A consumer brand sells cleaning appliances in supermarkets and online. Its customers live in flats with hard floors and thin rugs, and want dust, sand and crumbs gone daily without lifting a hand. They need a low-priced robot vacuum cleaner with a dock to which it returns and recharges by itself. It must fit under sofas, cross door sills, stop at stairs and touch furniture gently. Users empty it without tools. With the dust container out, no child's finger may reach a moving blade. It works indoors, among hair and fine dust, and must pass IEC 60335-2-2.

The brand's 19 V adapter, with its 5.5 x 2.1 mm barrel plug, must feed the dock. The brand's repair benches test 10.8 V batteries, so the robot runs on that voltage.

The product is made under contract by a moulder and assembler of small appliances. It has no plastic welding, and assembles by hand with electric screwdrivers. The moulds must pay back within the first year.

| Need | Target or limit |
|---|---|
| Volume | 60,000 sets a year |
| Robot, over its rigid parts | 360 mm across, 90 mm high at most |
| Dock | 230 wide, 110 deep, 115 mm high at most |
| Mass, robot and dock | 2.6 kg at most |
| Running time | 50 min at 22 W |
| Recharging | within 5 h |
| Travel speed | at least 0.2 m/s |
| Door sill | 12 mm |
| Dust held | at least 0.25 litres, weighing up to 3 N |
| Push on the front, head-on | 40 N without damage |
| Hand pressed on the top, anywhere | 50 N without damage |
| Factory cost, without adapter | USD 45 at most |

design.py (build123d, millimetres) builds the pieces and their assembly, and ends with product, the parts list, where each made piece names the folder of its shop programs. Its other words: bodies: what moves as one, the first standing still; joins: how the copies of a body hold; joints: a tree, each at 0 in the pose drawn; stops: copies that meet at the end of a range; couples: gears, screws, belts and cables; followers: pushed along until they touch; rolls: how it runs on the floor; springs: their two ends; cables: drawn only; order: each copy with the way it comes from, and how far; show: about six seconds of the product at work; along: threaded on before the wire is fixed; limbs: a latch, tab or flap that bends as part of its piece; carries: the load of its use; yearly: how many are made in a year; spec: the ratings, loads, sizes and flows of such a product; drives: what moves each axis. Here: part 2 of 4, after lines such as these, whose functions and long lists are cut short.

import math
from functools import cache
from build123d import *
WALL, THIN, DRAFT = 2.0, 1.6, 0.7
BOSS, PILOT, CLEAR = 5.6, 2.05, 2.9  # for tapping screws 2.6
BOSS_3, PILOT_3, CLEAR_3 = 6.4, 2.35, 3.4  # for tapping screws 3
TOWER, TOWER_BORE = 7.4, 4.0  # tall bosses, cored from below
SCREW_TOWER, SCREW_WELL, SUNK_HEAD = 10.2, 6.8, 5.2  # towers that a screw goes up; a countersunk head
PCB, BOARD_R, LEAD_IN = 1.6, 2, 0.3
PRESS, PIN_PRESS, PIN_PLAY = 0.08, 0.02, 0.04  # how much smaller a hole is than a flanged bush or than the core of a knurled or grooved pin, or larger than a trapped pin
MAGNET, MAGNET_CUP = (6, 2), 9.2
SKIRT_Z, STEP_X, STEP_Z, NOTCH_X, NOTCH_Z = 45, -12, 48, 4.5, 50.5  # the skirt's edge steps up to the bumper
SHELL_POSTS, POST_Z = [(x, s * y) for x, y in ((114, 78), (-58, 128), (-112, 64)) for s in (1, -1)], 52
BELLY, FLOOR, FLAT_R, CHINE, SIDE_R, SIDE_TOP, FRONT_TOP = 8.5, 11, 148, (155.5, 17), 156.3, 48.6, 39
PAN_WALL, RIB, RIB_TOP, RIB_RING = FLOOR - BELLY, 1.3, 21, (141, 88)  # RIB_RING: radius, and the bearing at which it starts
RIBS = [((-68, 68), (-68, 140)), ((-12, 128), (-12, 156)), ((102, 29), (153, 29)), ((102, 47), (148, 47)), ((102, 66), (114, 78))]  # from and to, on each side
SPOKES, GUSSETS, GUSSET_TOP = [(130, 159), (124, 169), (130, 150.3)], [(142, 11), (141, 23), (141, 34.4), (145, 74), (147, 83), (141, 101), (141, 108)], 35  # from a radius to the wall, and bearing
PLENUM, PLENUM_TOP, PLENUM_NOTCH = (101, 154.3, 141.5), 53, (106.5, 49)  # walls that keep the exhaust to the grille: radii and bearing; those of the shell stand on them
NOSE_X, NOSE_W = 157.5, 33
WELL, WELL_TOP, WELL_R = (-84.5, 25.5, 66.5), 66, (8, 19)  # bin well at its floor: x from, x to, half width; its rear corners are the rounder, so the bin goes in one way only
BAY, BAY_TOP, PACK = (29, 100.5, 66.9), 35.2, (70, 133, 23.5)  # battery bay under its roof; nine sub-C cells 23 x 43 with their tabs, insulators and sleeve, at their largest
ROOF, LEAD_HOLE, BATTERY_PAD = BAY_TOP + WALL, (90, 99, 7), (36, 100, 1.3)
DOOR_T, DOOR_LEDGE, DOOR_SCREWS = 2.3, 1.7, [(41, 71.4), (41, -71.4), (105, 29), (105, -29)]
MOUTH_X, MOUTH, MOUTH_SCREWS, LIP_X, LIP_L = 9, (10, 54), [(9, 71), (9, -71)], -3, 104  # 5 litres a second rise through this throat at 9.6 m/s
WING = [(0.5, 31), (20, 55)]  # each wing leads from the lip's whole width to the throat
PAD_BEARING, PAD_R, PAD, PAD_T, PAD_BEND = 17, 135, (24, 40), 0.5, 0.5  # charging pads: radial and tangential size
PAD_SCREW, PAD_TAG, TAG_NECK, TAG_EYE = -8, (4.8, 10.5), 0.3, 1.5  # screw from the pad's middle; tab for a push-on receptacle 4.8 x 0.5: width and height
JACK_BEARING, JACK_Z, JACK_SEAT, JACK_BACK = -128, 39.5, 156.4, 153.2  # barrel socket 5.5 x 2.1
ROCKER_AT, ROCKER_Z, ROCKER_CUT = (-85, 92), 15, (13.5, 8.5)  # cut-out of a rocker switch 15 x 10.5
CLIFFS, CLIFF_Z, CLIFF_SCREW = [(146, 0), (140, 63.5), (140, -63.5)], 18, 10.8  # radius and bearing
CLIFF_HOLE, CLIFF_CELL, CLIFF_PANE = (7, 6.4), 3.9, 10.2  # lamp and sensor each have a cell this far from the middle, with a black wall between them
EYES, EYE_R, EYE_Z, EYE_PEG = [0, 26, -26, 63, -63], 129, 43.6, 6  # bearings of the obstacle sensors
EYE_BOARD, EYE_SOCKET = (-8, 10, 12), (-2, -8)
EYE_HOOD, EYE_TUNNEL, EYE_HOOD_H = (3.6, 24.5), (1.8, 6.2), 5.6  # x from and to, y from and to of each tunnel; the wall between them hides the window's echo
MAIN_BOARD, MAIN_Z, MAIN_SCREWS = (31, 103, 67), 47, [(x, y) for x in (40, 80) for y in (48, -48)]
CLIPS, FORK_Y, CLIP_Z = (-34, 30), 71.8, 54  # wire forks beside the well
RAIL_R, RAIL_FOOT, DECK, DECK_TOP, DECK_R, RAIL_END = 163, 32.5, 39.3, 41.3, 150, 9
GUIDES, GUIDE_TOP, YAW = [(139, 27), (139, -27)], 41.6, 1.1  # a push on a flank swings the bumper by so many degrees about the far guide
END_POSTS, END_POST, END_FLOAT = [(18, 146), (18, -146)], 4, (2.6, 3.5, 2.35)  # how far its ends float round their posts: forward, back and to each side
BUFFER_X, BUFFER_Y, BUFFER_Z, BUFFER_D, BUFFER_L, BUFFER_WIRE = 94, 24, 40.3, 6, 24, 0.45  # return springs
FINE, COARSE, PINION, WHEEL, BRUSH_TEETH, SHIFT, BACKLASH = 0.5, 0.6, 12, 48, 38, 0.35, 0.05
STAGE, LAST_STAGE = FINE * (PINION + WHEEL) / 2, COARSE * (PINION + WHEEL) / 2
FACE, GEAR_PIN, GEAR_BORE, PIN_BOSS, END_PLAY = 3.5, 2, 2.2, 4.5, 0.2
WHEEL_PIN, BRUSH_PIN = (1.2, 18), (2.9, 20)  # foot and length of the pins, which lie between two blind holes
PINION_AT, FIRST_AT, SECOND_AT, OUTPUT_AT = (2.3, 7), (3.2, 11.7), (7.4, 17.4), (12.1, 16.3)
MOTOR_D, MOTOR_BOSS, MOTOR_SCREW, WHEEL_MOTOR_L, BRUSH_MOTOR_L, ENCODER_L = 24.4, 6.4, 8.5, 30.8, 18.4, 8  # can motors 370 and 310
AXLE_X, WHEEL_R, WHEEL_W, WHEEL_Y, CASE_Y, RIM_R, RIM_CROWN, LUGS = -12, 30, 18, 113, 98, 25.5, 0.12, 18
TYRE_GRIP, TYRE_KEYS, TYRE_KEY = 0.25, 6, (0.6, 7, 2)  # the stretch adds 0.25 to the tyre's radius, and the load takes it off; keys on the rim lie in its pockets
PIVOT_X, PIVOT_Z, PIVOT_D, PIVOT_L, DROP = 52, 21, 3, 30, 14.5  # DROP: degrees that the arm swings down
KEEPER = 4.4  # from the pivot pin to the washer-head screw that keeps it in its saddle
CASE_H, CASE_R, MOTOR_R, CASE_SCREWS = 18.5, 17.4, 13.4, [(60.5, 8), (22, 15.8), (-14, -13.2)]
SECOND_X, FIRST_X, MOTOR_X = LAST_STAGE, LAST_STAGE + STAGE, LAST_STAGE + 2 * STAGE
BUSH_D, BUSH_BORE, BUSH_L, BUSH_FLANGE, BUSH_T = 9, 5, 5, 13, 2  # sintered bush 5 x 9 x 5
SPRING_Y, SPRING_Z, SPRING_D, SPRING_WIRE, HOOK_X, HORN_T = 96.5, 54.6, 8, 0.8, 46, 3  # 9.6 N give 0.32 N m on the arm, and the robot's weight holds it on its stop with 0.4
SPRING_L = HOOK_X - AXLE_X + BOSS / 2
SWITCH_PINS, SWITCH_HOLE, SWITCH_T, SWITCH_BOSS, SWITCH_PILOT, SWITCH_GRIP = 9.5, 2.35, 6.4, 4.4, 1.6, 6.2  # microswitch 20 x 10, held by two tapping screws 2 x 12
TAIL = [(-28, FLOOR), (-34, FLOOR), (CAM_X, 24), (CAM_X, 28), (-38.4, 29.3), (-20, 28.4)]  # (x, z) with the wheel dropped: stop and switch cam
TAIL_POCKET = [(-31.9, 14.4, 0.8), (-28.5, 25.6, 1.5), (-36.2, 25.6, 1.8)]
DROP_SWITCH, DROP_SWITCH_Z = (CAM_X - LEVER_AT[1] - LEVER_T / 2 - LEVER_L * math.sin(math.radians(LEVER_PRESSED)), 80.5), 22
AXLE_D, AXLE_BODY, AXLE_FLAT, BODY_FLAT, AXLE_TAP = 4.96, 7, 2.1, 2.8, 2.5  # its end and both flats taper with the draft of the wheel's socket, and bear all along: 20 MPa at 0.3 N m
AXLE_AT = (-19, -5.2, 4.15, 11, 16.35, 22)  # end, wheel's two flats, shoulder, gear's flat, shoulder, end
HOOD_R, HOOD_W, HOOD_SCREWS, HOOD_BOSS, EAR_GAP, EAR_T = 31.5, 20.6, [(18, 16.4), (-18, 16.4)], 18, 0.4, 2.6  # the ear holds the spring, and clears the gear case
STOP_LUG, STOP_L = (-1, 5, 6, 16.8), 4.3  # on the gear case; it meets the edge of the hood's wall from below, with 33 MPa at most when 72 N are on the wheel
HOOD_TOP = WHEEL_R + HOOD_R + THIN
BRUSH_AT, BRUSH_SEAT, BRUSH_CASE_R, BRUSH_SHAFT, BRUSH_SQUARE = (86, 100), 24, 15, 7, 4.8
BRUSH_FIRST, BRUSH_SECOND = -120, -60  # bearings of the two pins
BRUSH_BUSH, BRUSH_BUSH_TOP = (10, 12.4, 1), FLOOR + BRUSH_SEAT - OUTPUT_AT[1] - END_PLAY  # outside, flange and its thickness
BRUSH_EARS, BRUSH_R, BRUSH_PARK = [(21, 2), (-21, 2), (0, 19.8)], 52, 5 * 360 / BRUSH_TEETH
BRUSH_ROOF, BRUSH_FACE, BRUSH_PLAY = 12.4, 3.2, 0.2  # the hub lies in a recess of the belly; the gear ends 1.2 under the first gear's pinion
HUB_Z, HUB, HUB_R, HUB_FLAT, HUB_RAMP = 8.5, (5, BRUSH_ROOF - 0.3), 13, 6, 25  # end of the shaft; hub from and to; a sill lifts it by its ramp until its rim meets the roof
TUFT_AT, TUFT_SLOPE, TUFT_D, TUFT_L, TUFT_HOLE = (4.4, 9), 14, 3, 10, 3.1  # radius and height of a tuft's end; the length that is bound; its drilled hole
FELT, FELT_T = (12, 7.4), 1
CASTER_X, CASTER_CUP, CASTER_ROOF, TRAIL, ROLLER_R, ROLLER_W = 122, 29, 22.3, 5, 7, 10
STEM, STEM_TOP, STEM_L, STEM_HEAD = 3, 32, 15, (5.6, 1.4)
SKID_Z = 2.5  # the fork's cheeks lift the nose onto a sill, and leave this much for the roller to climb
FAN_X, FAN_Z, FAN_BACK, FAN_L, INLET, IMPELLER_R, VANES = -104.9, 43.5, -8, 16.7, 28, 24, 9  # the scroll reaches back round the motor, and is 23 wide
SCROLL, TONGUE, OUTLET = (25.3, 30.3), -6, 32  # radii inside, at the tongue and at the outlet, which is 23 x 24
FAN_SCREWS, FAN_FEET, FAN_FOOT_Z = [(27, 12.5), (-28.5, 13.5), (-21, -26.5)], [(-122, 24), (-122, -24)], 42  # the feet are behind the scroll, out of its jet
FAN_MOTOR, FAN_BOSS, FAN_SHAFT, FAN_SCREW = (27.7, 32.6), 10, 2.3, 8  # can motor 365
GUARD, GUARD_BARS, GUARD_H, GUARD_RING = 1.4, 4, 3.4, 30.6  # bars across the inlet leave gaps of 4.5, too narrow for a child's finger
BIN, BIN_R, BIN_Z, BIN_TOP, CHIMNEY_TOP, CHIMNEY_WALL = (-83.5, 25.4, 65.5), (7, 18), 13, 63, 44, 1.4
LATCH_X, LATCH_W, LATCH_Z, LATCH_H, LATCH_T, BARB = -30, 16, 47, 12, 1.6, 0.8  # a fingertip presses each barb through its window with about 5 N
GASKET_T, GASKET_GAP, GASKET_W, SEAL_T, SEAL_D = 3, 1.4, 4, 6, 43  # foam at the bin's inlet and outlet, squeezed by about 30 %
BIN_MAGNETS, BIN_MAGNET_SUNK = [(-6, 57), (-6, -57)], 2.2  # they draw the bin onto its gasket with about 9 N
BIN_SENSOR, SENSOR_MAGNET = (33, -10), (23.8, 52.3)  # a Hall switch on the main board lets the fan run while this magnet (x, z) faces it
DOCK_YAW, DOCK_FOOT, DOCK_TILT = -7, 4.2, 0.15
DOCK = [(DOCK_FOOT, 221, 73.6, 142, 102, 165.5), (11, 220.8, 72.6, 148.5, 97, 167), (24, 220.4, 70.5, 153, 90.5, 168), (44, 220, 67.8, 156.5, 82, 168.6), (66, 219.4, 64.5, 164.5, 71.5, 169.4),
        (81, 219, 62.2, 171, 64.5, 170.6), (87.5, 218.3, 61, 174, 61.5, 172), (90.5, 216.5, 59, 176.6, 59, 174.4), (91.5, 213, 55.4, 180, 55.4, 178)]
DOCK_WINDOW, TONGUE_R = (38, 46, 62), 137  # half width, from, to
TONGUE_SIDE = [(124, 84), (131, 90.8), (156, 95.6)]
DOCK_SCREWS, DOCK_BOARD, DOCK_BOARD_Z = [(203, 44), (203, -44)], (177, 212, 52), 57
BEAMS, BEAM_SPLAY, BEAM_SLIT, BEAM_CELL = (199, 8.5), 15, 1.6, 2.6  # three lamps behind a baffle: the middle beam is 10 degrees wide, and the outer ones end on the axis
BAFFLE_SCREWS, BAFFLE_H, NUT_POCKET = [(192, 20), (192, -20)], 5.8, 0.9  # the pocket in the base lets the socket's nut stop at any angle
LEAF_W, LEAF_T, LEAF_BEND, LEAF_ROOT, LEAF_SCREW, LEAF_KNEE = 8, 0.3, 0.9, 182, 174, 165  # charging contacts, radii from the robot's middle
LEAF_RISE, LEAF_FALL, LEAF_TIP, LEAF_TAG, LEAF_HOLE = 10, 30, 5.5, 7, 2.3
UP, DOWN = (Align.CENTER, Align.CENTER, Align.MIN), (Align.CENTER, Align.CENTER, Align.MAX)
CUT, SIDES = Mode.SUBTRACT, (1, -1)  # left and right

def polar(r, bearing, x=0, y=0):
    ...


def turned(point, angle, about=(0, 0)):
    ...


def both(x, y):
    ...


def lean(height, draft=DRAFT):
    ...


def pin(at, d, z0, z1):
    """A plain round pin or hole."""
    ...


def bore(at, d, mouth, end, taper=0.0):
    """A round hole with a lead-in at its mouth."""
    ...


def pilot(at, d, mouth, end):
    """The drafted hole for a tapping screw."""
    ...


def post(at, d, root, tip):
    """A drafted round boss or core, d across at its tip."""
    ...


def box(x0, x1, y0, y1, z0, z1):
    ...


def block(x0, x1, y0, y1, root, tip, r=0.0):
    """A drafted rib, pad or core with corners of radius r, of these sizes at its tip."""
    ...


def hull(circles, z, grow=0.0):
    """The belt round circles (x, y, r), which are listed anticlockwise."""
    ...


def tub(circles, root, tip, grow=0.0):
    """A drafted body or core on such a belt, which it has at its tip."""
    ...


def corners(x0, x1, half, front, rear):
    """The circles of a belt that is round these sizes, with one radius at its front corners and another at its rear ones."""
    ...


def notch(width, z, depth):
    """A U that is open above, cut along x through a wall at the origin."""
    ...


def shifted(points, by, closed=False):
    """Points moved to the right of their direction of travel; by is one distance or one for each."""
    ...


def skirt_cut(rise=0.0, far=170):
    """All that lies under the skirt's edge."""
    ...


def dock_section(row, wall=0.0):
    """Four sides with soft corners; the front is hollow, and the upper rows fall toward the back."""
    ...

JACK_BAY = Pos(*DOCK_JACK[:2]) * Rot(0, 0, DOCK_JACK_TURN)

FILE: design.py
def make_dock_base():
    with BuildPart() as base:
        with BuildSketch(Plane.XY.offset(DOCK_FOOT)):
            add(Face(dock_section(DOCK[0])).moved(Pos(0, 0, -DOCK_FOOT)))
            with BuildLine():  # the tongue lies under the robot's nose
                ThreePointArc(polar(TONGUE_R, -21), (TONGUE_R, 0), polar(TONGUE_R, 21))
                Polyline(polar(TONGUE_R, 21), *TONGUE_SIDE, (180, 0), *[(x, -y) for x, y in TONGUE_SIDE[::-1]], polar(TONGUE_R, -21))
            make_face()
        extrude(amount=-WALL)
        add([post(p, SCREW_TOWER, DOCK_FOOT, DOCK_BOARD_Z) for p in DOCK_SCREWS])
        back, front = DOCK[0][1] - WALL - 0.4, DOCK[0][5] + WALL + 2.4
        add([box(back - 1.2, back, -36, 36, DOCK_FOOT, DOCK_FOOT + 3), box(front, front + 1.2, -12, 12, DOCK_FOOT, DOCK_FOOT + 3)])  # ribs that locate the housing
        add([post(p, SCREW_WELL, DOCK_FOOT - WALL, DOCK_BOARD_Z - WALL) for p in DOCK_SCREWS] + [pin(p, CLEAR_3, DOCK_BOARD_Z - WALL, DOCK_BOARD_Z) for p in DOCK_SCREWS], mode=CUT)
        add([pin(polar(LEAF_SCREW, s * PAD_BEARING), LEAF_HOLE, DOCK_FOOT - WALL, DOCK_FOOT) for s in SIDES], mode=CUT)
        add(box(-6, 6, WALL - 0.3, WALL + 4.5, DOCK_FOOT - NUT_POCKET, DOCK_FOOT).moved(JACK_BAY), mode=CUT)
    return base.part


def make_beam_baffle():
    """A cell for each lamp under the dock's board; the edges of its front wall cut the three beams."""
    front, back, top, wall = DOCK_BOARD[0], BEAMS[0] + 4.5, DOCK_BOARD_Z, 1.2
    foot, (x, y) = top - BAFFLE_H, BAFFLE_SCREWS[0]
    with BuildPart() as baffle:
        add(slab([(front + 3, -13, 3), (x, -y, 3.6), (back - 2, -11, 3), (back - 2, 11, 3), (x, y, 3.6), (front + 3, 13, 3)], foot, foot + 1.4))
        for s in SIDES:
            add([block(front + 0.3, front + 0.3 + wall, s * BEAM_SLIT / 2, s * BEAMS[1], foot + 1.4, top), block(front + 1, back, s * BEAM_CELL, s * (BEAM_CELL + wall), foot + 1.4, top)])
        add([post(p, BOSS, foot + 1.4, top) for p in BAFFLE_SCREWS])
        add([post(p, CLEAR, top, foot) for p in BAFFLE_SCREWS], mode=CUT)
    return baffle.part


def leaf_line():
    """The middle of a contact's strip, as (radius, height over the base), from its solder tag to its tip."""
    a, b, r = math.radians(LEAF_RISE), math.radians(LEAF_FALL), LEAF_BEND + LEAF_T / 2
    top = BELLY - PAD_T - DOCK_FOOT - LEAF_T / 2 - r + r * math.cos((b - a) / 2) / math.cos((a + b) / 2)
    crest = (LEAF_KNEE - (top - LEAF_T / 2) / math.tan(a), top)
    return [(LEAF_ROOT, LEAF_TAG), (LEAF_ROOT, LEAF_T / 2), (LEAF_KNEE, LEAF_T / 2), crest, polar(LEAF_TIP, 180 + LEAF_FALL, *crest)]


def make_dock_contact():
    with BuildPart() as leaf:
        with BuildSketch(Plane.XZ):
            with BuildLine():
                FilletPolyline(leaf_line(), radius=LEAF_BEND + LEAF_T / 2)
            trace(line_width=LEAF_T)
        extrude(amount=LEAF_W / 2, both=True)
        add(pin((LEAF_SCREW, 0), LEAF_HOLE, 0, LEAF_T), mode=CUT)
        with Locations(Location((LEAF_ROOT, 0, LEAF_TAG - 2), (0, 90, 0))):
            Cylinder(TAG_EYE / 2, 2, mode=CUT)
    return leaf.part


# ---- Where the modules sit
def module_frame(side):
    return Location(Plane((AXLE_X, side * CASE_Y, WHEEL_R), x_dir=(1, 0, 0), z_dir=(0, -side, 0)))


def hood_frame(side):
    return Pos(AXLE_X, side * WHEEL_Y) * Rot(0, 0, 90 - 90 * side)


def drive_frame(side):
    return Pos(BRUSH_AT[0], side * BRUSH_AT[1], FLOOR) * Rot(0, 0, 90 - 90 * side)


def switch_frame(side):
    """A microswitch whose lever is at the front and points outboard."""
    return Location(Plane((DROP_SWITCH[0], side * DROP_SWITCH[1], DROP_SWITCH_Z + SWITCH_T / 2), x_dir=(0, side, 0), z_dir=(0, 0, -side))) * Pos(0, 0, -SWITCH_T / 2)


def spot(frame, x, y):
    p = (frame * Pos(x, y)).position
    return p.X, p.Y


FAN_FRAME = Location(Plane((FAN_X, 0, FAN_Z), x_dir=(0, 1, 0), z_dir=(1, 0, 0)))
CLIFF_FRAMES = [Rot(0, 0, b) * Pos(r, 0) * Rot(0, 0, 180 * (b < 0)) for r, b in CLIFFS]
EYE_FRAMES = [Rot(0, 0, b) * Pos(EYE_R, 0) for b in EYES]
PAD_FRAMES = [Rot(0, 0, s * PAD_BEARING) * Pos(PAD_R, 0) for s in SIDES]
SWITCH_FRAMES = [switch_frame(s) for s in SIDES]
SWITCH_HOLES = [spot(f, s * SWITCH_PINS / 2, 0) for f in SWITCH_FRAMES for s in SIDES]
CLIFF_CELLS = [f * Rot(0, 0, a) * Pos(0, CLIFF_CELL) for f in CLIFF_FRAMES for a in (0, 180)]
BRUSH_PINS = [polar(STAGE, BRUSH_FIRST), polar(STAGE, BRUSH_SECOND)]
BRUSH_LOBES, BRUSH_STEP = [(*p, BRUSH_CASE_R) for p in [(0, 0), *BRUSH_PINS]], BRUSH_ROOF + WALL - FLOOR
BAY_X = (BAY[0] + BAY[1]) / 2
SADDLE_TOP = PIVOT_Z + PIVOT_D / 2 + 0.1
PIVOT_KEEPERS = [(PIVOT_X + KEEPER, s * y) for s in SIDES for y in (CASE_Y - CASE_H - 4.5, CASE_Y + 4.5)]
MOUTH_ENDS = [(MOUTH_X, s * (MOUTH[1] - MOUTH[0]) / 2, MOUTH[0] / 2) for s in SIDES]


# ---- Chassis and what closes it from below
def pan(wall, top):
    """The chassis's outside, or with wall its room."""
    with BuildPart() as body:
        with BuildSketch(Plane.XZ) as section:
            slope = (SIDE_R - CHINE[0]) / (SIDE_TOP - CHINE[1])
            Polygon((0, BELLY + wall), (FLAT_R - 0.4 * wall, BELLY + wall), (CHINE[0] - wall, CHINE[1] + 0.4 * wall), (SIDE_R - wall + slope * (top - SIDE_TOP), top), (0, top), align=None)
            fillet([v for v in section.vertices() if v.X > 1 and v.Y < top - 1], 5 - wall)
        revolve(axis=Axis.Z)
    return body.part


def door_outline(grow):
    with BuildSketch() as outline:
        with Locations((BAY_X, 0)):
            RectangleRounded(BAY[1] - BAY[0] + 2 * (DOOR_LEDGE + grow), 2 * (BAY[2] + DOOR_LEDGE + grow), 4 + grow)
        for x, y in DOOR_SCREWS:
            add(Face(hull([(x, y, 4.2 + grow), (min(x, BAY[1] - 4), min(max(y, 4 - BAY[2]), BAY[2] - 4), 5.5 + grow)], 0)))
    return outline.sketch


def wheel_opening(side):
    """Wheel and gear case swing down through the floor here."""
    with BuildSketch() as opening:
        with Locations((AXLE_X, WHEEL_Y)):
            RectangleRounded(2 * HOOD_R, HOOD_W + 1, 1)
        inner = CASE_Y - CASE_H - WALL
        Polygon((-30.2, inner - 5), (-4, inner - 5), (0, inner - 0.7), (34, inner - 0.7), (34, CASE_Y + 0.8), (AXLE_X + HOOD_R - 2, CASE_Y + 0.8), (AXLE_X + HOOD_R - 2, WHEEL_Y), (-30.2, WHEEL_Y), align=None)
    sketch = opening.sketch if side > 0 else opening.sketch.mirror(Plane.XZ)
    return Solid.extrude(sketch.face().moved(Pos(0, 0, BELLY)), (0, 0, PAN_WALL))


def jack_notch():
    return notch(8.2, JACK_Z, 10).moved(Rot(0, 0, JACK_BEARING) * Pos(JACK_SEAT, 0))


def floor_ribs():
    radial = lambda r, bearing, top: block(r, SIDE_R + 2, -RIB / 2, RIB / 2, FLOOR, top).rotate(Axis.Z, bearing)
    ribs = [tub([(x, s * y, RIB / 2) for x, y in ends], FLOOR, RIB_TOP) for ends in RIBS for s in SIDES]
    for s in SIDES:
        ribs += [radial(r, s * b, RIB_TOP) for r, b in SPOKES] + [radial(r, s * b, GUSSET_TOP) for r, b in GUSSETS]
    (r, start), root = RIB_RING, RIB / 2 + lean(RIB_TOP - FLOOR)
    section = Face(Wire.make_polygon([(r - root, 0, FLOOR), (r + root, 0, FLOOR), (r + RIB / 2, 0, RIB_TOP), (r - RIB / 2, 0, RIB_TOP)]))
    room = pan(1.2, SIDE_TOP)
    plenum = [block(*PLENUM[:2], -RIB / 2, RIB / 2, FLOOR, PLENUM_TOP).rotate(Axis.Z, s * PLENUM[2]) & pan(1.2, PLENUM_TOP + 1) for s in SIDES]
    return [rib & room for rib in ribs] + plenum + [Solid.revolve(section, 360 - 2 * start, Axis.Z).rotate(Axis.Z, start)]


def make_chassis():
    ears = [spot(drive_frame(s), *p) for s in SIDES for p in BRUSH_EARS]
    towers = [(p, FLOOR + BRUSH_SEAT - WALL) for p in ears] + [(spot(f, 0, 0), EYE_Z) for f in EYE_FRAMES] + [(p, DECK) for p in GUIDES] + [(p, FAN_FOOT_Z) for p in FAN_FEET]
    # Bosses: place, top, and whether their screw comes from above
    bosses = [(spot(hood_frame(s), *p), HOOD_BOSS, True) for s in SIDES for p in HOOD_SCREWS] + [(spot(f, 0, CLIFF_SCREW), CLIFF_Z, True) for f in CLIFF_FRAMES]
    bosses += [(p, SADDLE_TOP, True) for p in PIVOT_KEEPERS] + [(p, 19.6, False) for p in DOOR_SCREWS]
    bosses += [(p, 17.4, False) for p in MOUTH_SCREWS + [spot(f, PAD_SCREW, 0) for f in PAD_FRAMES]]
    gear_posts = [(spot(drive_frame(s), *p), FLOOR + BRUSH_SEAT - at[1] - END_PLAY) for s in SIDES for p, at in zip(BRUSH_PINS, (FIRST_AT, SECOND_AT))]
    bush_seat, caster = BRUSH_BUSH_TOP - BRUSH_BUSH[2], (CASTER_X, 0)
    rocker = lambda grow, root, tip: block(ROCKER_AT[0] - 11 - grow, ROCKER_AT[0] + 11 + grow, ROCKER_AT[1] - 8.5 - grow, ROCKER_AT[1] + 8.5 + grow, root, tip, 3 + grow)
    centred = lambda x, y, root, tip, r=0.0: block(-x, x, -y, y, root, tip, r)
    (cell_x, cell_y), well = (size / 2 for size in CLIFF_HOLE), corners(*WELL, *WELL_R)
    with BuildPart() as chassis:
        # Pan, with the nose and the socket's seat on its wall
        add(pan(0, SIDE_TOP))
        add(block(140, 170, -NOSE_W / 2, NOSE_W / 2, FRONT_TOP, CHINE[1]) & post((0, 0), 2 * (NOSE_X - lean(FRONT_TOP - CHINE[1])), FRONT_TOP, CHINE[1]))
        add(block(150, JACK_SEAT - 0.07, -6, 6, SIDE_TOP, JACK_Z - 6).rotate(Axis.Z, JACK_BEARING))
        add(pan(PAN_WALL, SIDE_TOP), mode=CUT)
        add(block(JACK_BACK + lean(SIDE_TOP - JACK_Z), 154.8, -8, 8, CHINE[1], SIDE_TOP).rotate(Axis.Z, JACK_BEARING))
        add(skirt_cut(2), mode=Mode.INTERSECT)
        add([box(NOTCH_X, 170, -170, 170, FRONT_TOP, 60), jack_notch()], mode=CUT)
        # What stands on the floor: well, battery bay, pockets, towers, bosses and ribs
        rim = THIN + lean(WELL_TOP - FLOOR)
        stands = [tub(well, FLOOR, WELL_TOP, rim), block(WELL[1] + 1, BAY[1] + WALL, -BAY[2] - WALL, BAY[2] + WALL, FLOOR, ROOF, 3)]
        stands += [extrude(Pos(0, 0, FLOOR) * door_outline(THIN), amount=THIN, mode=Mode.PRIVATE), rocker(WALL, FLOOR, ROCKER_Z + THIN)]
        stands += [post(caster, CASTER_CUP + 1.4 + 2 * WALL, FLOOR, CASTER_ROOF + WALL), post(caster, 7, CASTER_ROOF, STEM_TOP - END_PLAY)]
        stands += [post(p, SCREW_TOWER, FLOOR, POST_Z) for p in SHELL_POSTS] + [post(p, BOSS, DECK, GUIDE_TOP) for p in GUIDES] + [post(p, BOSS, ROOF, MAIN_Z) for p in MAIN_SCREWS]
        stands += [post(p, END_POST, FRONT_TOP, GUIDE_TOP) for p in END_POSTS] + [tub(BRUSH_LOBES, 0, BRUSH_STEP, 1.5).moved(drive_frame(s)) for s in SIDES]
        outer = [post(p, TOWER, FLOOR, top) for p, top in towers + [(p, FRONT_TOP) for p in END_POSTS]] + [post(p, BOSS, FLOOR, top) for p, top, down in bosses]
        cells = centred(cell_x + 1.4, CLIFF_CELL + cell_y + 1.4, FLOOR, CLIFF_Z - 1.5, 2.4) + centred(cell_x + 1.3, CLIFF_CELL - cell_y - 0.05, CLIFF_Z - 1.5, CLIFF_Z)
        outer += [cells.moved(f) for f in CLIFF_FRAMES]
        stands += [s & pan(0.5, 60) if s.center().length > 140 else s for s in outer]
        stands += [block(-0.6, 0.6, 2, EYE_PEG + 1, FLOOR, EYE_Z).moved(f) for f in EYE_FRAMES] + [pin(spot(f, 0, EYE_PEG), 1.1, EYE_Z, EYE_Z + 2) for f in EYE_FRAMES]
        stands += [post(p, PIN_BOSS, FLOOR, top) for p, top in gear_posts] + [post(p, BRUSH_BUSH[0] + 3.4, FLOOR, bush_seat) for p in both(*BRUSH_AT)]
        stands += [post(p, SWITCH_BOSS, FLOOR, DROP_SWITCH_Z) for p in SWITCH_HOLES]
        for s in SIDES:
            stands += [block(PIVOT_X - 3.4, PIVOT_X + KEEPER, s * y, s * (y + 7.2), FLOOR, SADDLE_TOP) for y in (CASE_Y - CASE_H - 7.6, CASE_Y + 0.4)]
            stands += [block(BUFFER_X - 1.4, BAY[1] + 1.5, s * BUFFER_Y - 4.5, s * BUFFER_Y + 4.5, ROOF, BUFFER_Z + 3.5)]
            stands += [block(x - 0.5, x + 0.5, s * (WELL[2] + 1), s * (FORK_Y + 3.7), FLOOR, CLIP_Z + 8) for x in CLIPS]
        add(stands + floor_ribs())
        # Rooms that open upward
        rooms = [tub(well, WELL_TOP, FLOOR), notch(SEAL_D + 2, FAN_Z, 8).moved(Pos(WELL[0], 0)), notch(5, PLENUM_NOTCH[1], 4).moved(Rot(0, 0, PLENUM[2]) * Pos(PLENUM_NOTCH[0], 0) * Rot(0, 0, 90))]
        for s in SIDES:
            rooms += [notch(PIVOT_D + 0.2, PIVOT_Z + 0.1, PIVOT_L + 0.6).moved(Pos(PIVOT_X, s * (CASE_Y - CASE_H / 2)) * Rot(0, 0, 90))]
            rooms += [block(BUFFER_X, BAY[1] + 4, s * BUFFER_Y - 3.2, s * BUFFER_Y + 3.2, BUFFER_Z + 4, ROOF)]
            rooms += [notch(5, CLIP_Z, 4).moved(Pos(x, s * FORK_Y)) for x in CLIPS]
        rooms += [pilot(p, PILOT, top, FLOOR - 0.4) for p, top, down in bosses if down] + [pilot(p, PILOT, MAIN_Z, ROOF - 0.4) for p in MAIN_SCREWS]
        rooms += [pilot(p, PILOT, GUIDE_TOP if p in GUIDES else top, top - 7.5) for p, top in towers] + [bore(p, GEAR_PIN + PIN_PLAY, top, FLOOR + BRUSH_PIN[0]) for p, top in gear_posts]
        rooms += [post(p, BRUSH_BUSH[0] - PRESS, bush_seat, BRUSH_ROOF) for p in both(*BRUSH_AT)] + [centred(cell_x, cell_y, CLIFF_Z, BELLY, 1).moved(f) for f in CLIFF_CELLS]
        rooms += [pilot(p, SWITCH_PILOT, DROP_SWITCH_Z, DROP_SWITCH_Z - SWITCH_GRIP) for p in SWITCH_HOLES]
        add(rooms, mode=CUT)
        add([box(-71, -69, s * 30, s * 56, FLOOR, BIN_Z) for s in SIDES] + [post(p, MAGNET_CUP, FLOOR, BIN_Z) for p in BIN_MAGNETS])  # the bin stands on these
        # Rooms that open downward, and holes
        rooms = [block(BAY[0], BAY[1], -BAY[2], BAY[2], BELLY, BAY_TOP, 1.5), extrude(Pos(0, 0, BELLY) * door_outline(0), amount=DOOR_T, mode=Mode.PRIVATE)]
        rooms += [rocker(0, BELLY, ROCKER_Z), post(caster, CASTER_CUP + 1.4, BELLY, CASTER_ROOF), bore(caster, STEM + 0.2, STEM_TOP - END_PLAY, CASTER_ROOF)]
        rooms += [post(p, SCREW_WELL, BELLY, POST_Z - WALL) for p in SHELL_POSTS] + [post(p, TOWER_BORE, BELLY, top - 9.5) for p, top in towers]
        rooms += [post(p, TOWER_BORE, BELLY, FRONT_TOP - WALL) for p in END_POSTS] + [tub(BRUSH_LOBES, BELLY - FLOOR, BRUSH_ROOF - FLOOR, -0.5).moved(drive_frame(s)) for s in SIDES]
        rooms += [pilot(p, PILOT, BELLY + DOOR_T * (p in DOOR_SCREWS), top - 1.2) for p, top, down in bosses if not down] + [pin(p, CLEAR_3, POST_Z - WALL, POST_Z) for p in SHELL_POSTS]
        rooms += [wheel_opening(s) for s in SIDES] + [Solid.extrude(Face(hull(MOUTH_ENDS, BELLY, 1.35)), (0, 0, PAN_WALL)), box(LEAD_HOLE[0], LEAD_HOLE[1], -LEAD_HOLE[2], LEAD_HOLE[2], BAY_TOP, ROOF)]
        rooms += [box(-PAD[0] / 2 - 1.7, -PAD[0] / 2 + 0.2, -PAD_TAG[0] / 2 - 0.2, PAD_TAG[0] / 2 + 0.2, BELLY, FLOOR).moved(f) for f in PAD_FRAMES]
        rooms += [box(-ROCKER_CUT[0] / 2, ROCKER_CUT[0] / 2, -ROCKER_CUT[1] / 2, ROCKER_CUT[1] / 2, ROCKER_Z, ROCKER_Z + THIN).moved(Pos(*ROCKER_AT))]
        add(rooms, mode=CUT)
        add([block(BAY_X + s * (PACK[0] / 2 + 0.45), BAY_X + s * (PACK[0] / 2 + 1.9), y - 0.6, y + 0.6, BAY_TOP, BELLY + DOOR_T + 6) for s in SIDES for y in (-45, 45)])  # ribs that locate the battery
        add([pin(p, MAGNET[0] + 0.1, BIN_Z - BIN_MAGNET_SUNK, BIN_Z) for p in BIN_MAGNETS], mode=CUT)
    return chassis.part


def make_battery_door():
    with BuildPart() as door:
        with BuildSketch(Plane.XY.offset(BELLY)):
            add(door_outline(-0.2))
        extrude(amount=DOOR_T)
        with Locations([Location((*p, BELLY), (180, 0, 0)) for p in DOOR_SCREWS]):
            CounterSinkHole(CLEAR / 2, SUNK_HEAD / 2, counter_sink_angle=90)
    return door.part


def make_mouth():
    ends = MOUTH_SCREWS[0][1]
    with BuildPart() as mouth:
        add(Solid.extrude(Face(hull([(MOUTH_X, ends, 4.2), (-2, 55, 5), (-2, -55, 5), (MOUTH_X, -ends, 4.2), (19, -55, 5), (19, 55, 5)], BELLY)), (0, 0, -WALL)))
        add(Solid.extrude(Face(hull(MOUTH_ENDS, BELLY, 1.2)), (0, 0, PAN_WALL)))
        add([tub([(x, s * y, 0.7) for x, y in WING], BELLY - WALL, 3) for s in SIDES])
        add(Solid.extrude(Face(hull(MOUTH_ENDS, 0)), (0, 0, FLOOR)), mode=CUT)
        chamfer([e for e in mouth.edges() if abs(e.center().Z - BELLY + WALL) < 0.01 and abs(e.center().X - MOUTH_X) < MOUTH[0] / 2 + 0.1 and abs(e.center().Y) < MOUTH[1] / 2 + 0.1], 1.2)
        add([box(LIP_X - w, LIP_X + w, -LIP_L / 2 - 0.1, LIP_L / 2 + 0.1, z, BELLY) for w, z in ((0.7, 0), (1.8, BELLY - 1))], mode=CUT)
        add([pin(p, CLEAR, 0, BELLY) for p in MOUTH_SCREWS], mode=CUT)
        with BuildSketch(Plane.XZ):  # plate and wings ride up a sill on this ramp
            Polygon((8, 2.4), (26, 2.4), (26, BELLY - 0.2), (18.5, BELLY - WALL + 0.2), align=None)
        extrude(amount=ends, both=True, mode=CUT)
    return mouth.part


LIP = [(1.7, BELLY), (1.7, BELLY - 1), (0.6, BELLY - 1), (0.4, 0.4)]  # half its section


def make_mouth_lip():
    with BuildPart() as lip:
        with BuildSketch(Plane.XZ):
            Polygon(LIP[::-1] + [(-x, z) for x, z in LIP], align=None)
        extrude(amount=LIP_L / 2, both=True)
    return lip.part


def make_charging_pad():
    edge, r = -PAD[0] / 2, PAD_BEND + PAD_T / 2
    with BuildPart() as pad:
        with BuildSketch():
            RectangleRounded(*PAD, 3)
            with Locations((PAD_SCREW, 0)):
                Circle(CLEAR / 2, mode=CUT)
        extrude(amount=PAD_T)
        with BuildSketch(Plane.XZ):
            with BuildLine():
                FilletPolyline((edge + 1, PAD_T / 2), (edge - r - TAG_NECK, PAD_T / 2), (edge - r - TAG_NECK, PAD_TAG[1]), radius=r)
            trace(line_width=PAD_T)
        extrude(amount=PAD_TAG[0] / 2, both=True)
        with Locations(Location((edge - r, 0, PAD_TAG[1] - 2), (0, 90, 0))):
            Cylinder(TAG_EYE / 2, 3, mode=CUT)
    return pad.part


def make_cliff_window():
    """A cup for one lamp or one sensor. Its floor is a wedge that turns the beam toward its neighbour at -y, where it has no flange."""
    x, y, wall = CLIFF_HOLE[0] / 2 - 0.1, CLIFF_HOLE[1] / 2 - 0.1, 1.1
    floor = Plane((0, y - wall, CLIFF_PANE + wall), z_dir=(0, 0.2, 1))
    with BuildPart() as window:
        add([block(-x, x, -y, y, CLIFF_Z, CLIFF_PANE, 1), block(-x - 1.3, x + 1.3, -y, y + 0.9, CLIFF_Z, CLIFF_Z - 1.5, 1)])
        add(block(wall - x, x - wall, wall - y, y - wall, CLIFF_Z, CLIFF_PANE, 0.5).split(floor), mode=CUT)
    return window.part


def make_eye_hood():
    """A black tunnel each for lamp and sensor. It stands on the board, and its step lies against the board's edge."""
    (start, end), (inner, outer), wall = EYE_HOOD, EYE_TUNNEL, 1.2
    with BuildPart() as hood:
        add([block(start, end, -outer - wall, outer + wall, EYE_HOOD_H, -PCB), post((0, 0), BOSS, EYE_HOOD_H, 0), block(0, start + 1, -wall, wall, EYE_HOOD_H, 0)])
        add([block(start + wall, end + 1, s * inner, s * outer, -PCB, EYE_HOOD_H - wall) for s in SIDES], mode=CUT)
        add([box(0, EYE_BOARD[1] + 0.15, -10, 10, -PCB, 0), post((0, 0), CLEAR, 0, EYE_HOOD_H)], mode=CUT)
    return hood.part


# ---- Gears
def teeth(module, count, shift, turn=0.0):
    """Involute teeth of 20 degrees; turn is the bearing of one of them."""
    angle, pitch = math.radians(20), module * count / 2
    base, root, tip = pitch * math.cos(angle), pitch - module * (1.25 - shift), pitch + module * (1 + shift)
    involute = lambda r: math.tan(a := math.acos(min(base / r, 1))) - a
    half = lambda r: math.degrees((module * (math.pi / 2 + 2 * shift * math.tan(angle)) - BACKLASH) / (2 * pitch) + involute(pitch) - involute(r))
    foot, edges = base if base - root > 0.2 else root, []
    for k in range(count):
        at = lambda r, side, n=k: (*polar(r, turn + 360 * n / count + side * half(r)), 0)
        for side in SIDES:
            edges.append(Edge.make_three_point_arc(at(foot, side), at(0.6 * foot + 0.4 * tip, side), at(tip, side)))
            edges += [Edge.make_line(at(root, side), at(foot, side))] if foot > root else []
        edges += [Edge.make_line(at(tip, -1), at(tip, 1)), Edge.make_line(at(root, 1), at(root, -1, k + 1))]
    return Face(Wire.combine(edges)[0])


def gear_wheel(module, count, z0, z1, hub, turn=0.0):
    """A toothed rim on a web, with a gap between teeth at the bearing turn."""
    rim = module * count - 2 * module * (1.25 + SHIFT) - 3
    with BuildPart() as wheel:
        add(Solid.extrude(teeth(module, count, -SHIFT, turn + 180 / count).moved(Pos(0, 0, z0)), (0, 0, z1 - z0)))
        middle = (z0 + z1) / 2
        add([pin((0, 0), rim, z, middle + s * THIN / 2) - pin((0, 0), hub, z0, z1) for z, s in ((z0, -1), (z1, 1))], mode=CUT)
    return wheel.part


def cluster(at, module):
    with BuildPart() as gear:
        add(gear_wheel(FINE, WHEEL, at[0], at[0] + FACE, module * (PINION + 3)))
        add(Solid.extrude(teeth(module, PINION, SHIFT).moved(Pos(0, 0, at[0] + FACE)), (0, 0, at[1] - at[0] - FACE)))
        add(bore((0, 0), GEAR_BORE, *at), mode=CUT)
    return gear.part


def make_first_gear():
    return cluster(FIRST_AT, FINE)


def make_second_gear():
    return cluster(SECOND_AT, COARSE)


def make_pinion():
    with BuildPart() as pinion:
        add(Solid.extrude(teeth(FINE, PINION, SHIFT).moved(Pos(0, 0, PINION_AT[0])), (0, 0, PINION_AT[1] - PINION_AT[0])))
        add(bore((0, 0), GEAR_PIN - 2 * PIN_PRESS, *PINION_AT), mode=CUT)
    return pinion.part


def make_axle_gear():
    with BuildPart() as gear:
        add(gear_wheel(COARSE, WHEEL, *OUTPUT_AT, AXLE_BODY + 4))
        add(pin((0, 0), AXLE_BODY + 4, AXLE_AT[3], OUTPUT_AT[0]))
        add(bore((0, 0), AXLE_BODY - PRESS, AXLE_AT[3], OUTPUT_AT[1]) - box(BODY_FLAT, 5, -5, 5, 0, CASE_H), mode=CUT)
    return gear.part


def make_brush_gear():
    """Drawn as it stands, its heights over the floor of the room."""
    z0, shoulder = BRUSH_BUSH_TOP + END_PLAY, BRUSH_ROOF - FELT_T + 0.2
    z1 = z0 + BRUSH_FACE
    with BuildPart() as gear:
        add(gear_wheel(COARSE, BRUSH_TEETH, z0, z1, BRUSH_SHAFT + 3, BRUSH_SECOND))
        add(post((0, 0), BRUSH_SHAFT, z0, shoulder))
        add(box(-BRUSH_SQUARE / 2, BRUSH_SQUARE / 2, -BRUSH_SQUARE / 2, BRUSH_SQUARE / 2, HUB_Z, shoulder))
        chamfer(gear.edges().group_by(Axis.Z)[0], LEAD_IN)
        add([pilot((0, 0), PILOT, HUB_Z, HUB_Z + 7.8), post((0, 0), 3.6, z1, HUB_Z + 9.6)], mode=CUT)
        add(post((0, 0), 6, z1, z0 + WALL), mode=CUT)
    return gear.part


# ---- Wheel modules
CASE = [(0, 0, CASE_R), (MOTOR_X, 0, MOTOR_R)]
PIVOT = (PIVOT_X - AXLE_X, PIVOT_Z - WHEEL_R)


def slab(circles, z0, z1, grow=0.0):
    return Solid.extrude(Face(hull(circles, z0, grow)), (0, 0, z1 - z0))

def motor_holes(at, bearing, z0, z1):
    return [bore(at, MOTOR_BOSS + 0.1, z0, z1)] + [pin(polar(s * MOTOR_SCREW, bearing, *at), 2.3, z0, z1) for s in SIDES]


@cache
def make_left_gear_case():
    tail = [turned((x - AXLE_X, z - WHEEL_R), -DROP, PIVOT) for x, z in TAIL]
    horn, hook = HOOK_X - AXLE_X, SPRING_Z - WHEEL_R
    slim = lean(CASE_H)
    with BuildPart() as case:
        add(tub(CASE, 0, CASE_H, -slim))
        add([post(p, BOSS, 0, CASE_H) for p in CASE_SCREWS] + [post(PIVOT, 6.6, 0, CASE_H), tub([(*PIVOT, 1.5), (MOTOR_X + 10, -5.6, 1.5)], 0, CASE_H)])
        add(Solid.make_loft([Wire.make_polygon([(*p, z) for p in shifted(tail, by, closed=True)]) for z, by in ((0, 0), (14, lean(14) * 1.5))], ruled=True))
        with BuildSketch():  # the spring's hook sits in the horn's notch
            Polygon((horn - 10, 11), (horn + 4, 8), (horn + 1.4, hook - 1.6), (horn, hook), (horn + 1.4, hook + 1.6), (horn + 1, hook + 4), (horn - 3, hook + 4), (horn - 3, hook - 4), align=None)
        extrude(amount=HORN_T)
        add(block(*STOP_LUG, 0, -STOP_L))
        add(tub(CASE, CASE_H, WALL, -THIN - 2 * slim) - [post(p, BOSS, 0, CASE_H) for p in CASE_SCREWS], mode=CUT)
        add([post((x, 0), PIN_BOSS, WALL, at[0] - END_PLAY) for x, at in ((FIRST_X, FIRST_AT), (SECOND_X, SECOND_AT))] + [post((0, 0), BUSH_D + 3.6, 0, WALL + BUSH_T - BUSH_L)])
        holes = [bore((x, 0), GEAR_PIN + PIN_PLAY, at[0] - END_PLAY, WHEEL_PIN[0]) for x, at in ((FIRST_X, FIRST_AT), (SECOND_X, SECOND_AT))] + motor_holes((MOTOR_X, 0), 90, 0, WALL)
        holes += [pilot(p, PILOT, CASE_H, CASE_H - 7) for p in CASE_SCREWS] + [post(p, 2.4, 0, CASE_H - 8.4) for p in CASE_SCREWS]
        holes += [bore(PIVOT, PIVOT_D - 1.5 * PIN_PRESS, CASE_H, 0), bore((0, 0), BUSH_D - PRESS, WALL, WALL + BUSH_T - BUSH_L)] + [post(PIVOT, PIVOT_D - 1.5 * PIN_PRESS, z, CASE_H / 2 + s * 1.5) for z, s in ((0, -1), (CASE_H, 1))]
        add(holes + [tub([(*turned((x - AXLE_X, z - WHEEL_R), -DROP, PIVOT), r) for x, z, r in TAIL_POCKET], 14, WALL)], mode=CUT)
    return case.part


@cache
def make_left_gear_cover():
    slim, top = lean(CASE_H), CASE_H + WALL
    with BuildPart() as cover:
        add([slab(CASE, CASE_H, top, -slim)] + [pin(p, BOSS + 0.4, CASE_H, top) for p in CASE_SCREWS])
        add(slab(CASE, CASE_H - 1.2, CASE_H, -slim - THIN - 0.2) - slab(CASE, 0, top, -slim - THIN - 1.2) - [pin(p, BOSS + 3, 0, top) for p in CASE_SCREWS])  # lip that keeps the grease in
        add([post((x, 0), PIN_BOSS + 0.4, CASE_H, at[1] + END_PLAY) for x, at in ((FIRST_X, FIRST_AT), (SECOND_X, SECOND_AT))] + [post((0, 0), BUSH_D + 3.6, top, CASE_H + BUSH_L - BUSH_T)])
        holes = [bore((x, 0), GEAR_PIN + PIN_PLAY, at[1] + END_PLAY, sum(WHEEL_PIN) + 0.1) for x, at in ((FIRST_X, FIRST_AT), (SECOND_X, SECOND_AT))]
        add(holes + [pin(p, CLEAR, CASE_H, top) for p in CASE_SCREWS] + [bore((0, 0), BUSH_D - PRESS, CASE_H, CASE_H + BUSH_L - BUSH_T)], mode=CUT)
    return cover.part


def opposite(piece):
    with BuildPart() as other:
        add(piece)
        mirror(about=Plane.XZ, mode=Mode.REPLACE)
    return other.part


def make_right_gear_case():
    return opposite(make_left_gear_case())


def make_right_gear_cover():
    return opposite(make_left_gear_cover())


def make_axle():
    end, seat, low, gear_seat, high, tail = AXLE_AT
    slim = lean(seat - end)
    with BuildPart() as axle:
        with BuildSketch(Plane.XZ) as section:
            r, body = AXLE_D / 2, AXLE_BODY / 2
            Polygon((0, end), (r - slim, end), (r, seat), (r, low), (body, low), (body, high), (r, high), (r, tail), (0, tail), align=None)
            chamfer([v for v in section.vertices() if v.X > 3 or v.X > 1 and (v.Y < end + 1 or v.Y > tail - 1)], LEAD_IN)
        revolve(axis=Axis.Z)
        add([box(-5, 5, -5, 5, end, seat) - axle_flats(), box(BODY_FLAT, 5, -5, 5, gear_seat, high)], mode=CUT)
        add([pin((0, 0), AXLE_TAP, end, end + 6), pin((0, 0), 2.05, end, end + 8)], mode=CUT)  # M2.5
    return axle.part


def axle_flats(tight=0.0):
    """What lies between the two flats."""
    end, seat = AXLE_AT[:2]
    half = AXLE_FLAT - lean(seat - end) - tight
    return block(-half, half, -4, 4, seat, end)


WHEEL_MIDDLE = CASE_Y - WHEEL_Y  # along the module's z


def tyre_keys(grow=0.0):
    high, wide, thick = TYRE_KEY
    key = pin((0, 0), 2 * (RIM_R + high) - grow, WHEEL_MIDDLE - thick / 2 - grow, WHEEL_MIDDLE + thick / 2 + grow) & box(RIM_R - 1.4, WHEEL_R, -wide / 2 - grow, wide / 2 + grow, -50, 50)
    return [key.rotate(Axis.Z, 360 * k / TYRE_KEYS) for k in range(TYRE_KEYS)]


def make_wheel():
    z, half, end, seat = WHEEL_MIDDLE, WHEEL_W / 2, AXLE_AT[0], AXLE_AT[1]
    with BuildPart() as wheel:
        for s in SIDES:
            rim = turned_part([(0, z), (RIM_R + RIM_CROWN, z), (RIM_R - RIM_CROWN, z + s * half), (0, z + s * half)])
            add(rim - post((0, 0), 2 * (RIM_R - 1.9), z + s * half, z + s * WALL / 2))
        add([*tyre_keys(), post((0, 0), 9, z, seat), post((0, 0), 9, z, end - THIN)])
        add([block(4, RIM_R - 1, -0.6, 0.6, z, z + 7).rotate(Axis.Z, 30 + 60 * k) for k in range(6)])
        socket = bore((0, 0), AXLE_D + 0.02, seat, end, lean(seat - end)) & axle_flats(PIN_PRESS / 2)  # the screw draws the axle's taper into it
        add([socket, pin((0, 0), 2.8, end - THIN, end)], mode=CUT)
    return wheel.part


def make_tyre():
    z, half, r = WHEEL_MIDDLE, WHEEL_W / 2, RIM_R - TYRE_GRIP
    with BuildPart() as tyre:
        with BuildSketch(Plane.XZ) as section:
            Polygon((r, z - half), (WHEEL_R, z - half), (WHEEL_R, z + half), (r, z + half), align=None)
            fillet(section.vertices().group_by(Axis.X)[-1], 1.2)
        revolve(axis=Axis.Z)
        add([block(WHEEL_R - 1.7, WHEEL_R + 2, -1.8, 1.8, z + s * half, z + s * 0.8).rotate(Axis.Z, 360 / LUGS * (k + 0.25 * s)) for s in SIDES for k in range(LUGS)], mode=CUT)  # staggered tread
        add(tyre_keys(0.05), mode=CUT)
    return tyre.part


def hood_slot():
    return block(-6.2, 6.2, -HOOD_W - 0.5, -HOOD_W / 2 + 1, FLOOR, WHEEL_R + STOP_LUG[3] + 0.02)


def make_wheel_hood():
    """Keeps the floor's dust out of the robot; its inner wall stops the gear case's lug, and a load on the robot reaches that wall from the shell. Its ear holds the spring, and it fits both sides."""
    def vault(wall):
        with BuildPart() as body:
            with BuildSketch(Plane.XZ):
                add(Face(hull([(0, WHEEL_R, HOOD_R + wall), (0, WHEEL_R - 40, HOOD_R + wall + lean(40))], 0)))
            extrude(amount=20, both=True)
            add(block(-40, 40, -HOOD_W / 2 - wall, HOOD_W / 2 + wall, FLOOR, HOOD_TOP + 1), mode=Mode.INTERSECT)
        return body.part
    ear, hook = WHEEL_R + CASE_R + EAR_GAP, (0, SPRING_Y - WHEEL_Y)
    with BuildPart() as hood:
        add(vault(THIN))
        add([post(p, BOSS + 3.6, FLOOR, HOOD_BOSS + WALL) for p in HOOD_SCREWS])
        add([box(-6, 6, hook[1] - 4, -HOOD_W / 2, ear, ear + EAR_T), post(hook, BOSS, ear, SPRING_Z + SPRING_D / 2 + 0.1)])
        add([vault(0), hood_slot()], mode=CUT)
        add([post(p, BOSS + 0.3, FLOOR, HOOD_BOSS) for p in HOOD_SCREWS] + [pin(p, CLEAR, HOOD_BOSS, HOOD_BOSS + WALL) for p in HOOD_SCREWS], mode=CUT)
        add(pilot(hook, PILOT, SPRING_Z + SPRING_D / 2 + 0.1, ear + 1.4), mode=CUT)
    return hood.part


def coil(d, wire, length):
    with BuildPart() as spring:
        Cylinder(d / 2, length, align=UP)
        Cylinder(d / 2 - wire, length, align=UP, mode=CUT)
    return spring.part


def make_wheel_spring():
    return coil(SPRING_D, SPRING_WIRE, SPRING_L)


def make_bumper_spring():
    return coil(BUFFER_D, BUFFER_WIRE, BUFFER_L)


# ---- Side brushes
def make_brush_case():
    under = BRUSH_SEAT - WALL
    ends = [BRUSH_SEAT - at[0] + END_PLAY for at in (FIRST_AT, SECOND_AT)]
    with BuildPart() as case:
        add([tub(BRUSH_LOBES, BRUSH_SEAT, BRUSH_STEP)] + [slab([(*p, 3.8), (p[0] / 2, p[1] / 2 - 2, 6)], under, BRUSH_SEAT) for p in BRUSH_EARS])
        add(tub(BRUSH_LOBES, BRUSH_STEP, under, -1.4 - lean(under - BRUSH_STEP)), mode=CUT)
        add([post(p, PIN_BOSS, under, z) for p, z in zip(BRUSH_PINS, ends)])
        holes = [bore(p, GEAR_PIN + PIN_PLAY, z, sum(BRUSH_PIN) + 0.1) for p, z in zip(BRUSH_PINS, ends)] + [pin(p, CLEAR, under, BRUSH_SEAT) for p in BRUSH_EARS]
        add(holes + motor_holes((0, 0), BRUSH_FIRST + 90, BRUSH_SEAT, under), mode=CUT)
    return case.part


def make_brush_bush():
    (d, flange, t), top = BRUSH_BUSH, BRUSH_BUSH_TOP
    with BuildPart() as bush:
        add([post((0, 0), d, top - t, BRUSH_ROOF), pin((0, 0), flange, top - t, top)])
        chamfer(bush.edges().group_by(Axis.Z)[0], LEAD_IN)
        add(post((0, 0), BRUSH_SHAFT + BRUSH_PLAY + 2 * lean(FELT_T), top, BRUSH_ROOF), mode=CUT)
    return bush.part


def tuft_plane(side=1):
    out, up = polar(1, -TUFT_SLOPE)
    return Plane((side * TUFT_AT[0], 0, TUFT_AT[1]), x_dir=(0, 1, 0), z_dir=(side * out, 0, up))


def hub_dome():
    """A smooth dome, cored from above on both sides of the rib that holds the tufts."""
    (low, high), bed, half = HUB, BRUSH_ROOF - FELT_T, BRUSH_SQUARE / 2 + 0.05
    ramp, rim = lambda r: low + max(r - HUB_FLAT, 0) * math.tan(math.radians(HUB_RAMP)), HUB_R - 1.3
    pocket = turned_part([(4.9, bed), (5, low + THIN), (HUB_FLAT, low + THIN), (rim - 0.1, ramp(rim - 0.1) + THIN), (rim, bed)])
    with BuildPart() as dome:
        add(turned_part([(0, low), (HUB_FLAT, low), (HUB_R - 0.1, ramp(HUB_R - 0.1)), (HUB_R, high), (rim, high), (rim, bed), (0, bed)]))
        add(pocket - block(-HUB_R, HUB_R, -2.7, 2.7, low, high), mode=CUT)
        add([box(-half, half, -half, half, HUB_Z, high), pin((0, 0), CLEAR, low, high), pin((0, 0), 5.6, low, HUB_Z - 1.2)], mode=CUT)
    return dome.part


def make_brush_hub():
    r = TUFT_HOLE / 2
    drilled = turned_part([(0, -r * math.tan(math.radians(31))), (r, 0), (r, HUB_R), (0, HUB_R)])
    with BuildPart() as hub:
        add(hub_dome())
        add([tuft_plane(s) * drilled for s in SIDES], mode=CUT)
    return hub.part


def washer(outer, inner, t):
    with BuildPart() as ring:
        Cylinder(outer / 2, t, align=UP)
        Cylinder(inner / 2, t, align=UP, mode=CUT)
    return ring.part


def make_felt_washer():
    return washer(*FELT, FELT_T)


# ---- Caster; its frame stands on the floor under the stem
def make_caster_fork():
    x0, x1, half, top = -TRAIL - ROLLER_R - 0.5, ROLLER_R - TRAIL + 0.5, ROLLER_W / 2 + 0.3, 2 * ROLLER_R + 0.7
    with BuildPart() as fork:
        add([pin((0, 0), CASTER_CUP, BELLY, FLOOR), block(x0 - 1.2, x1 + 1.4, -half - 1.2, half + 1.2, FLOOR, top + WALL, 4), post((0, 0), 7, top, CASTER_ROOF)])
        skid = hull([(-TRAIL, SKID_Z + 3.2, 3), (0, SKID_Z + 1.5, 1.5), (10.6, BELLY + 1, 1), (-TRAIL - 2.4, BELLY + 1, 1)], 0)
        add([Solid.extrude(Face(Plane.XZ * skid), (0, s * CASTER_CUP, 0)) & block(-12, 14, s * (half + 0.15), s * (half + 2.6), FLOOR, SKID_Z - 0.5) for s in SIDES])  # cheeks
        add([block(x0, x1, -half, half, BELLY, top, 2.8), bore((0, 0), STEM - PRESS, CASTER_ROOF, STEM_TOP - STEM_L - 0.3)], mode=CUT)
        with Locations(Location((-TRAIL, 0, ROLLER_R), (90, 0, 0))):
            Cylinder((GEAR_PIN - PIN_PRESS) / 2, CASTER_CUP, mode=CUT)
    return fork.part


def make_caster_roller():
    half = ROLLER_W / 2
    with BuildPart() as roller:
        with BuildSketch(Plane.XZ) as section:
            Polygon((GEAR_BORE / 2, 0), (ROLLER_R, 0), (ROLLER_R - 0.2, half - 0.3), (ROLLER_R - 2.2, half - 0.3), (ROLLER_R - 2.4, 1), (2.6, 1), (2.5, half), (GEAR_BORE / 2, half), align=None)
            fillet([v for v in section.vertices() if v.X > ROLLER_R - 1 and v.Y > 1], 1.7)
            mirror(about=Plane.XZ)
        revolve(axis=Axis.Z)
    return roller.part


STEM_SIDE = [(0, -STEM_L), (STEM / 2 - LEAD_IN, -STEM_L), (STEM / 2, LEAD_IN - STEM_L), (STEM / 2, 0), (STEM_HEAD[0] / 2, 0), (STEM_HEAD[0] / 2, STEM_HEAD[1] - 0.4), (STEM_HEAD[0] / 2 - 0.4, STEM_HEAD[1]), (0, STEM_HEAD[1])]


def turned_part(side):
    with BuildPart() as piece:
        with BuildSketch(Plane.XZ):
            Polygon(side, align=None)
        revolve(axis=Axis.Z)
    return piece.part


def make_caster_stem():
    return turned_part(STEM_SIDE)


# ---- Fan
FAN_LEAN = lean(FAN_L - FAN_BACK)


def scroll(z, grow, end=OUTLET):
    """A spiral of four arcs from the tongue round to the outlet; it opens slowly at the top, where the shell is near."""
    y, foot = TONGUE + grow, -SCROLL[1] - grow
    start = math.degrees(math.asin(y / (SCROLL[0] + grow)))
    bearings = [start, (start + 60) / 2, *range(60, 271, 35)]
    on = [(*polar(SCROLL[0] + grow + (SCROLL[1] - SCROLL[0]) * (k / 8) ** 2, bearing), z) for k, bearing in enumerate(bearings)]
    return Wire([*[Edge.make_three_point_arc(*on[k:k + 3]) for k in (0, 2, 4, 6)], *Wire.make_polygon([on[8], (end, foot, z), (end, y, z), on[0]], close=False).edges()])


def scroll_room():
    return Solid.make_loft([scroll(FAN_BACK, FAN_LEAN, OUTLET + 2), scroll(FAN_L - THIN, 0, OUTLET + 2)], ruled=True)


def make_fan_housing():
    front, pitch = FAN_L - THIN, (INLET + GUARD) / (GUARD_BARS + 1)
    bar = lambda y: block(-INLET, INLET, y - GUARD / 2, y + GUARD / 2, front, front + GUARD_H)
    with BuildPart() as housing:
        add(Solid.make_loft([scroll(FAN_BACK, THIN + FAN_LEAN, OUTLET + FAN_LEAN), scroll(FAN_L, THIN)], ruled=True))
        add([tub([(*p, BOSS / 2), (0.85 * p[0], 0.85 * p[1], 2)], FAN_BACK, FAN_BACK + 8.4) for p in FAN_SCREWS] + [post((0, 0), GUARD_RING - 0.2, FAN_L, front + GUARD_H)])
        add(scroll_room(), mode=CUT)
        bars = [bar(pitch * (k - (GUARD_BARS - 1) / 2)) for k in range(GUARD_BARS)] + [bar(0).rotate(Axis.Z, 90)]
        add([pilot(p, PILOT, FAN_BACK, FAN_BACK + 7) for p in FAN_SCREWS] + [post((0, 0), INLET, front + GUARD_H, front) - bars], mode=CUT)
    return housing.part


def make_fan_plate():
    """It closes the scroll, holds the motor in a cup, and stands on two feet."""
    back, y, screw, cup = FAN_BACK - WALL, FAN_FOOT_Z - FAN_Z, FAN_FEET[0][0] - FAN_X, FAN_MOTOR[0] + 0.7
    with BuildPart() as plate:
        add([Solid.extrude(Face(scroll(back, THIN + FAN_LEAN)), (0, 0, WALL))] + [slab([(*p, 3.2), (0.7 * p[0], 0.7 * p[1], 5)], back, FAN_BACK) for p in FAN_SCREWS])
        add([post((0, 0), cup + 2 * THIN, FAN_BACK, WALL)] + [block(side - 4, side + 4, y + 0.04, y + WALL - 0.04, back, screw - 4) for x, side in FAN_FEET])
        add([post((0, 0), cup, back, 0), bore((0, 0), FAN_BOSS + 0.1, 0, WALL)] + [pin(p, CLEAR, back, WALL) for p in FAN_SCREWS + [(s * FAN_SCREW, 0) for s in SIDES]], mode=CUT)
        add([notch(CLEAR, -screw, 4).moved(Pos(side, y + 1) * Rot(180, 0, 90)) for x, side in FAN_FEET], mode=CUT)
    return plate.part


def make_impeller():
    back, top = 4.6, FAN_L - THIN - 0.7
    def vane(z, t):  # swept back against the turning
        a, b = ([(*polar(r, angle + s * math.degrees(w * t / 2 / r)), z) for r, angle, w in ((11.5 - t / 2, 0, 1.4), (17.5, -24, 1.45), (IMPELLER_R - 0.9 + t / 2, -44, 1.7))] for s in SIDES)
        return Wire([Edge.make_three_point_arc(*a), Edge.make_line(a[2], b[2]), Edge.make_three_point_arc(*b[::-1]), Edge.make_line(b[0], a[0])])
    with BuildPart() as impeller:
        add(turned_part([(0, 2.6), (3, 2.6), (3.1, back), (IMPELLER_R, back), (IMPELLER_R, back + 1.2), (5, back + 1.2), (3.2, back + 2.4), (2.6, 12), (0, 12)]))
        with PolarLocations(0, VANES):
            add(Solid.make_loft([vane(back + 1.2, 1.5), vane(top, 1)], ruled=True))
        add([bore((0, 0), FAN_SHAFT - PIN_PRESS, 2.6, 12), post((0, 0), FAN_SHAFT - PIN_PRESS, 12, 8)], mode=CUT)
    return impeller.part


def make_fan_seal():
    return washer(SEAL_D, GUARD_RING, SEAL_T)


# ---- Bin
def bin_side(z, wall=0.0):
    return BIN[2] + lean(z - BIN_Z) - wall


def bin_body(wall, z0, z1):
    return tub(corners(*BIN, *BIN_R), z1, z0, lean(z0 - BIN_Z) - wall)


def bin_ports():
    """The outlet to the fan, the pocket of the sensor's magnet, and a window for each latch."""
    outlet = Solid.make_cone(INLET / 2, INLET / 2 + 1, 30, Plane((BIN[0] + 2, 0, FAN_Z), z_dir=(-1, 0, 0)))
    pocket = Solid.make_cylinder(MAGNET[0] / 2 + 0.05, 30, Plane((SENSOR_MAGNET[0], BIN_SENSOR[1], SENSOR_MAGNET[1]), z_dir=(1, 0, 0)))
    return [outlet, pocket] + [box(LATCH_X - LATCH_W / 2 - 0.3, LATCH_X + LATCH_W / 2 + 0.3, s * (BIN[2] - 2), s * (BIN[2] + 30), LATCH_Z - LATCH_H - 0.3, LATCH_Z + 0.2) for s in SIDES]


CHIMNEY_FRONT = MOUTH_X + MOUTH[0] / 2 + CHIMNEY_WALL
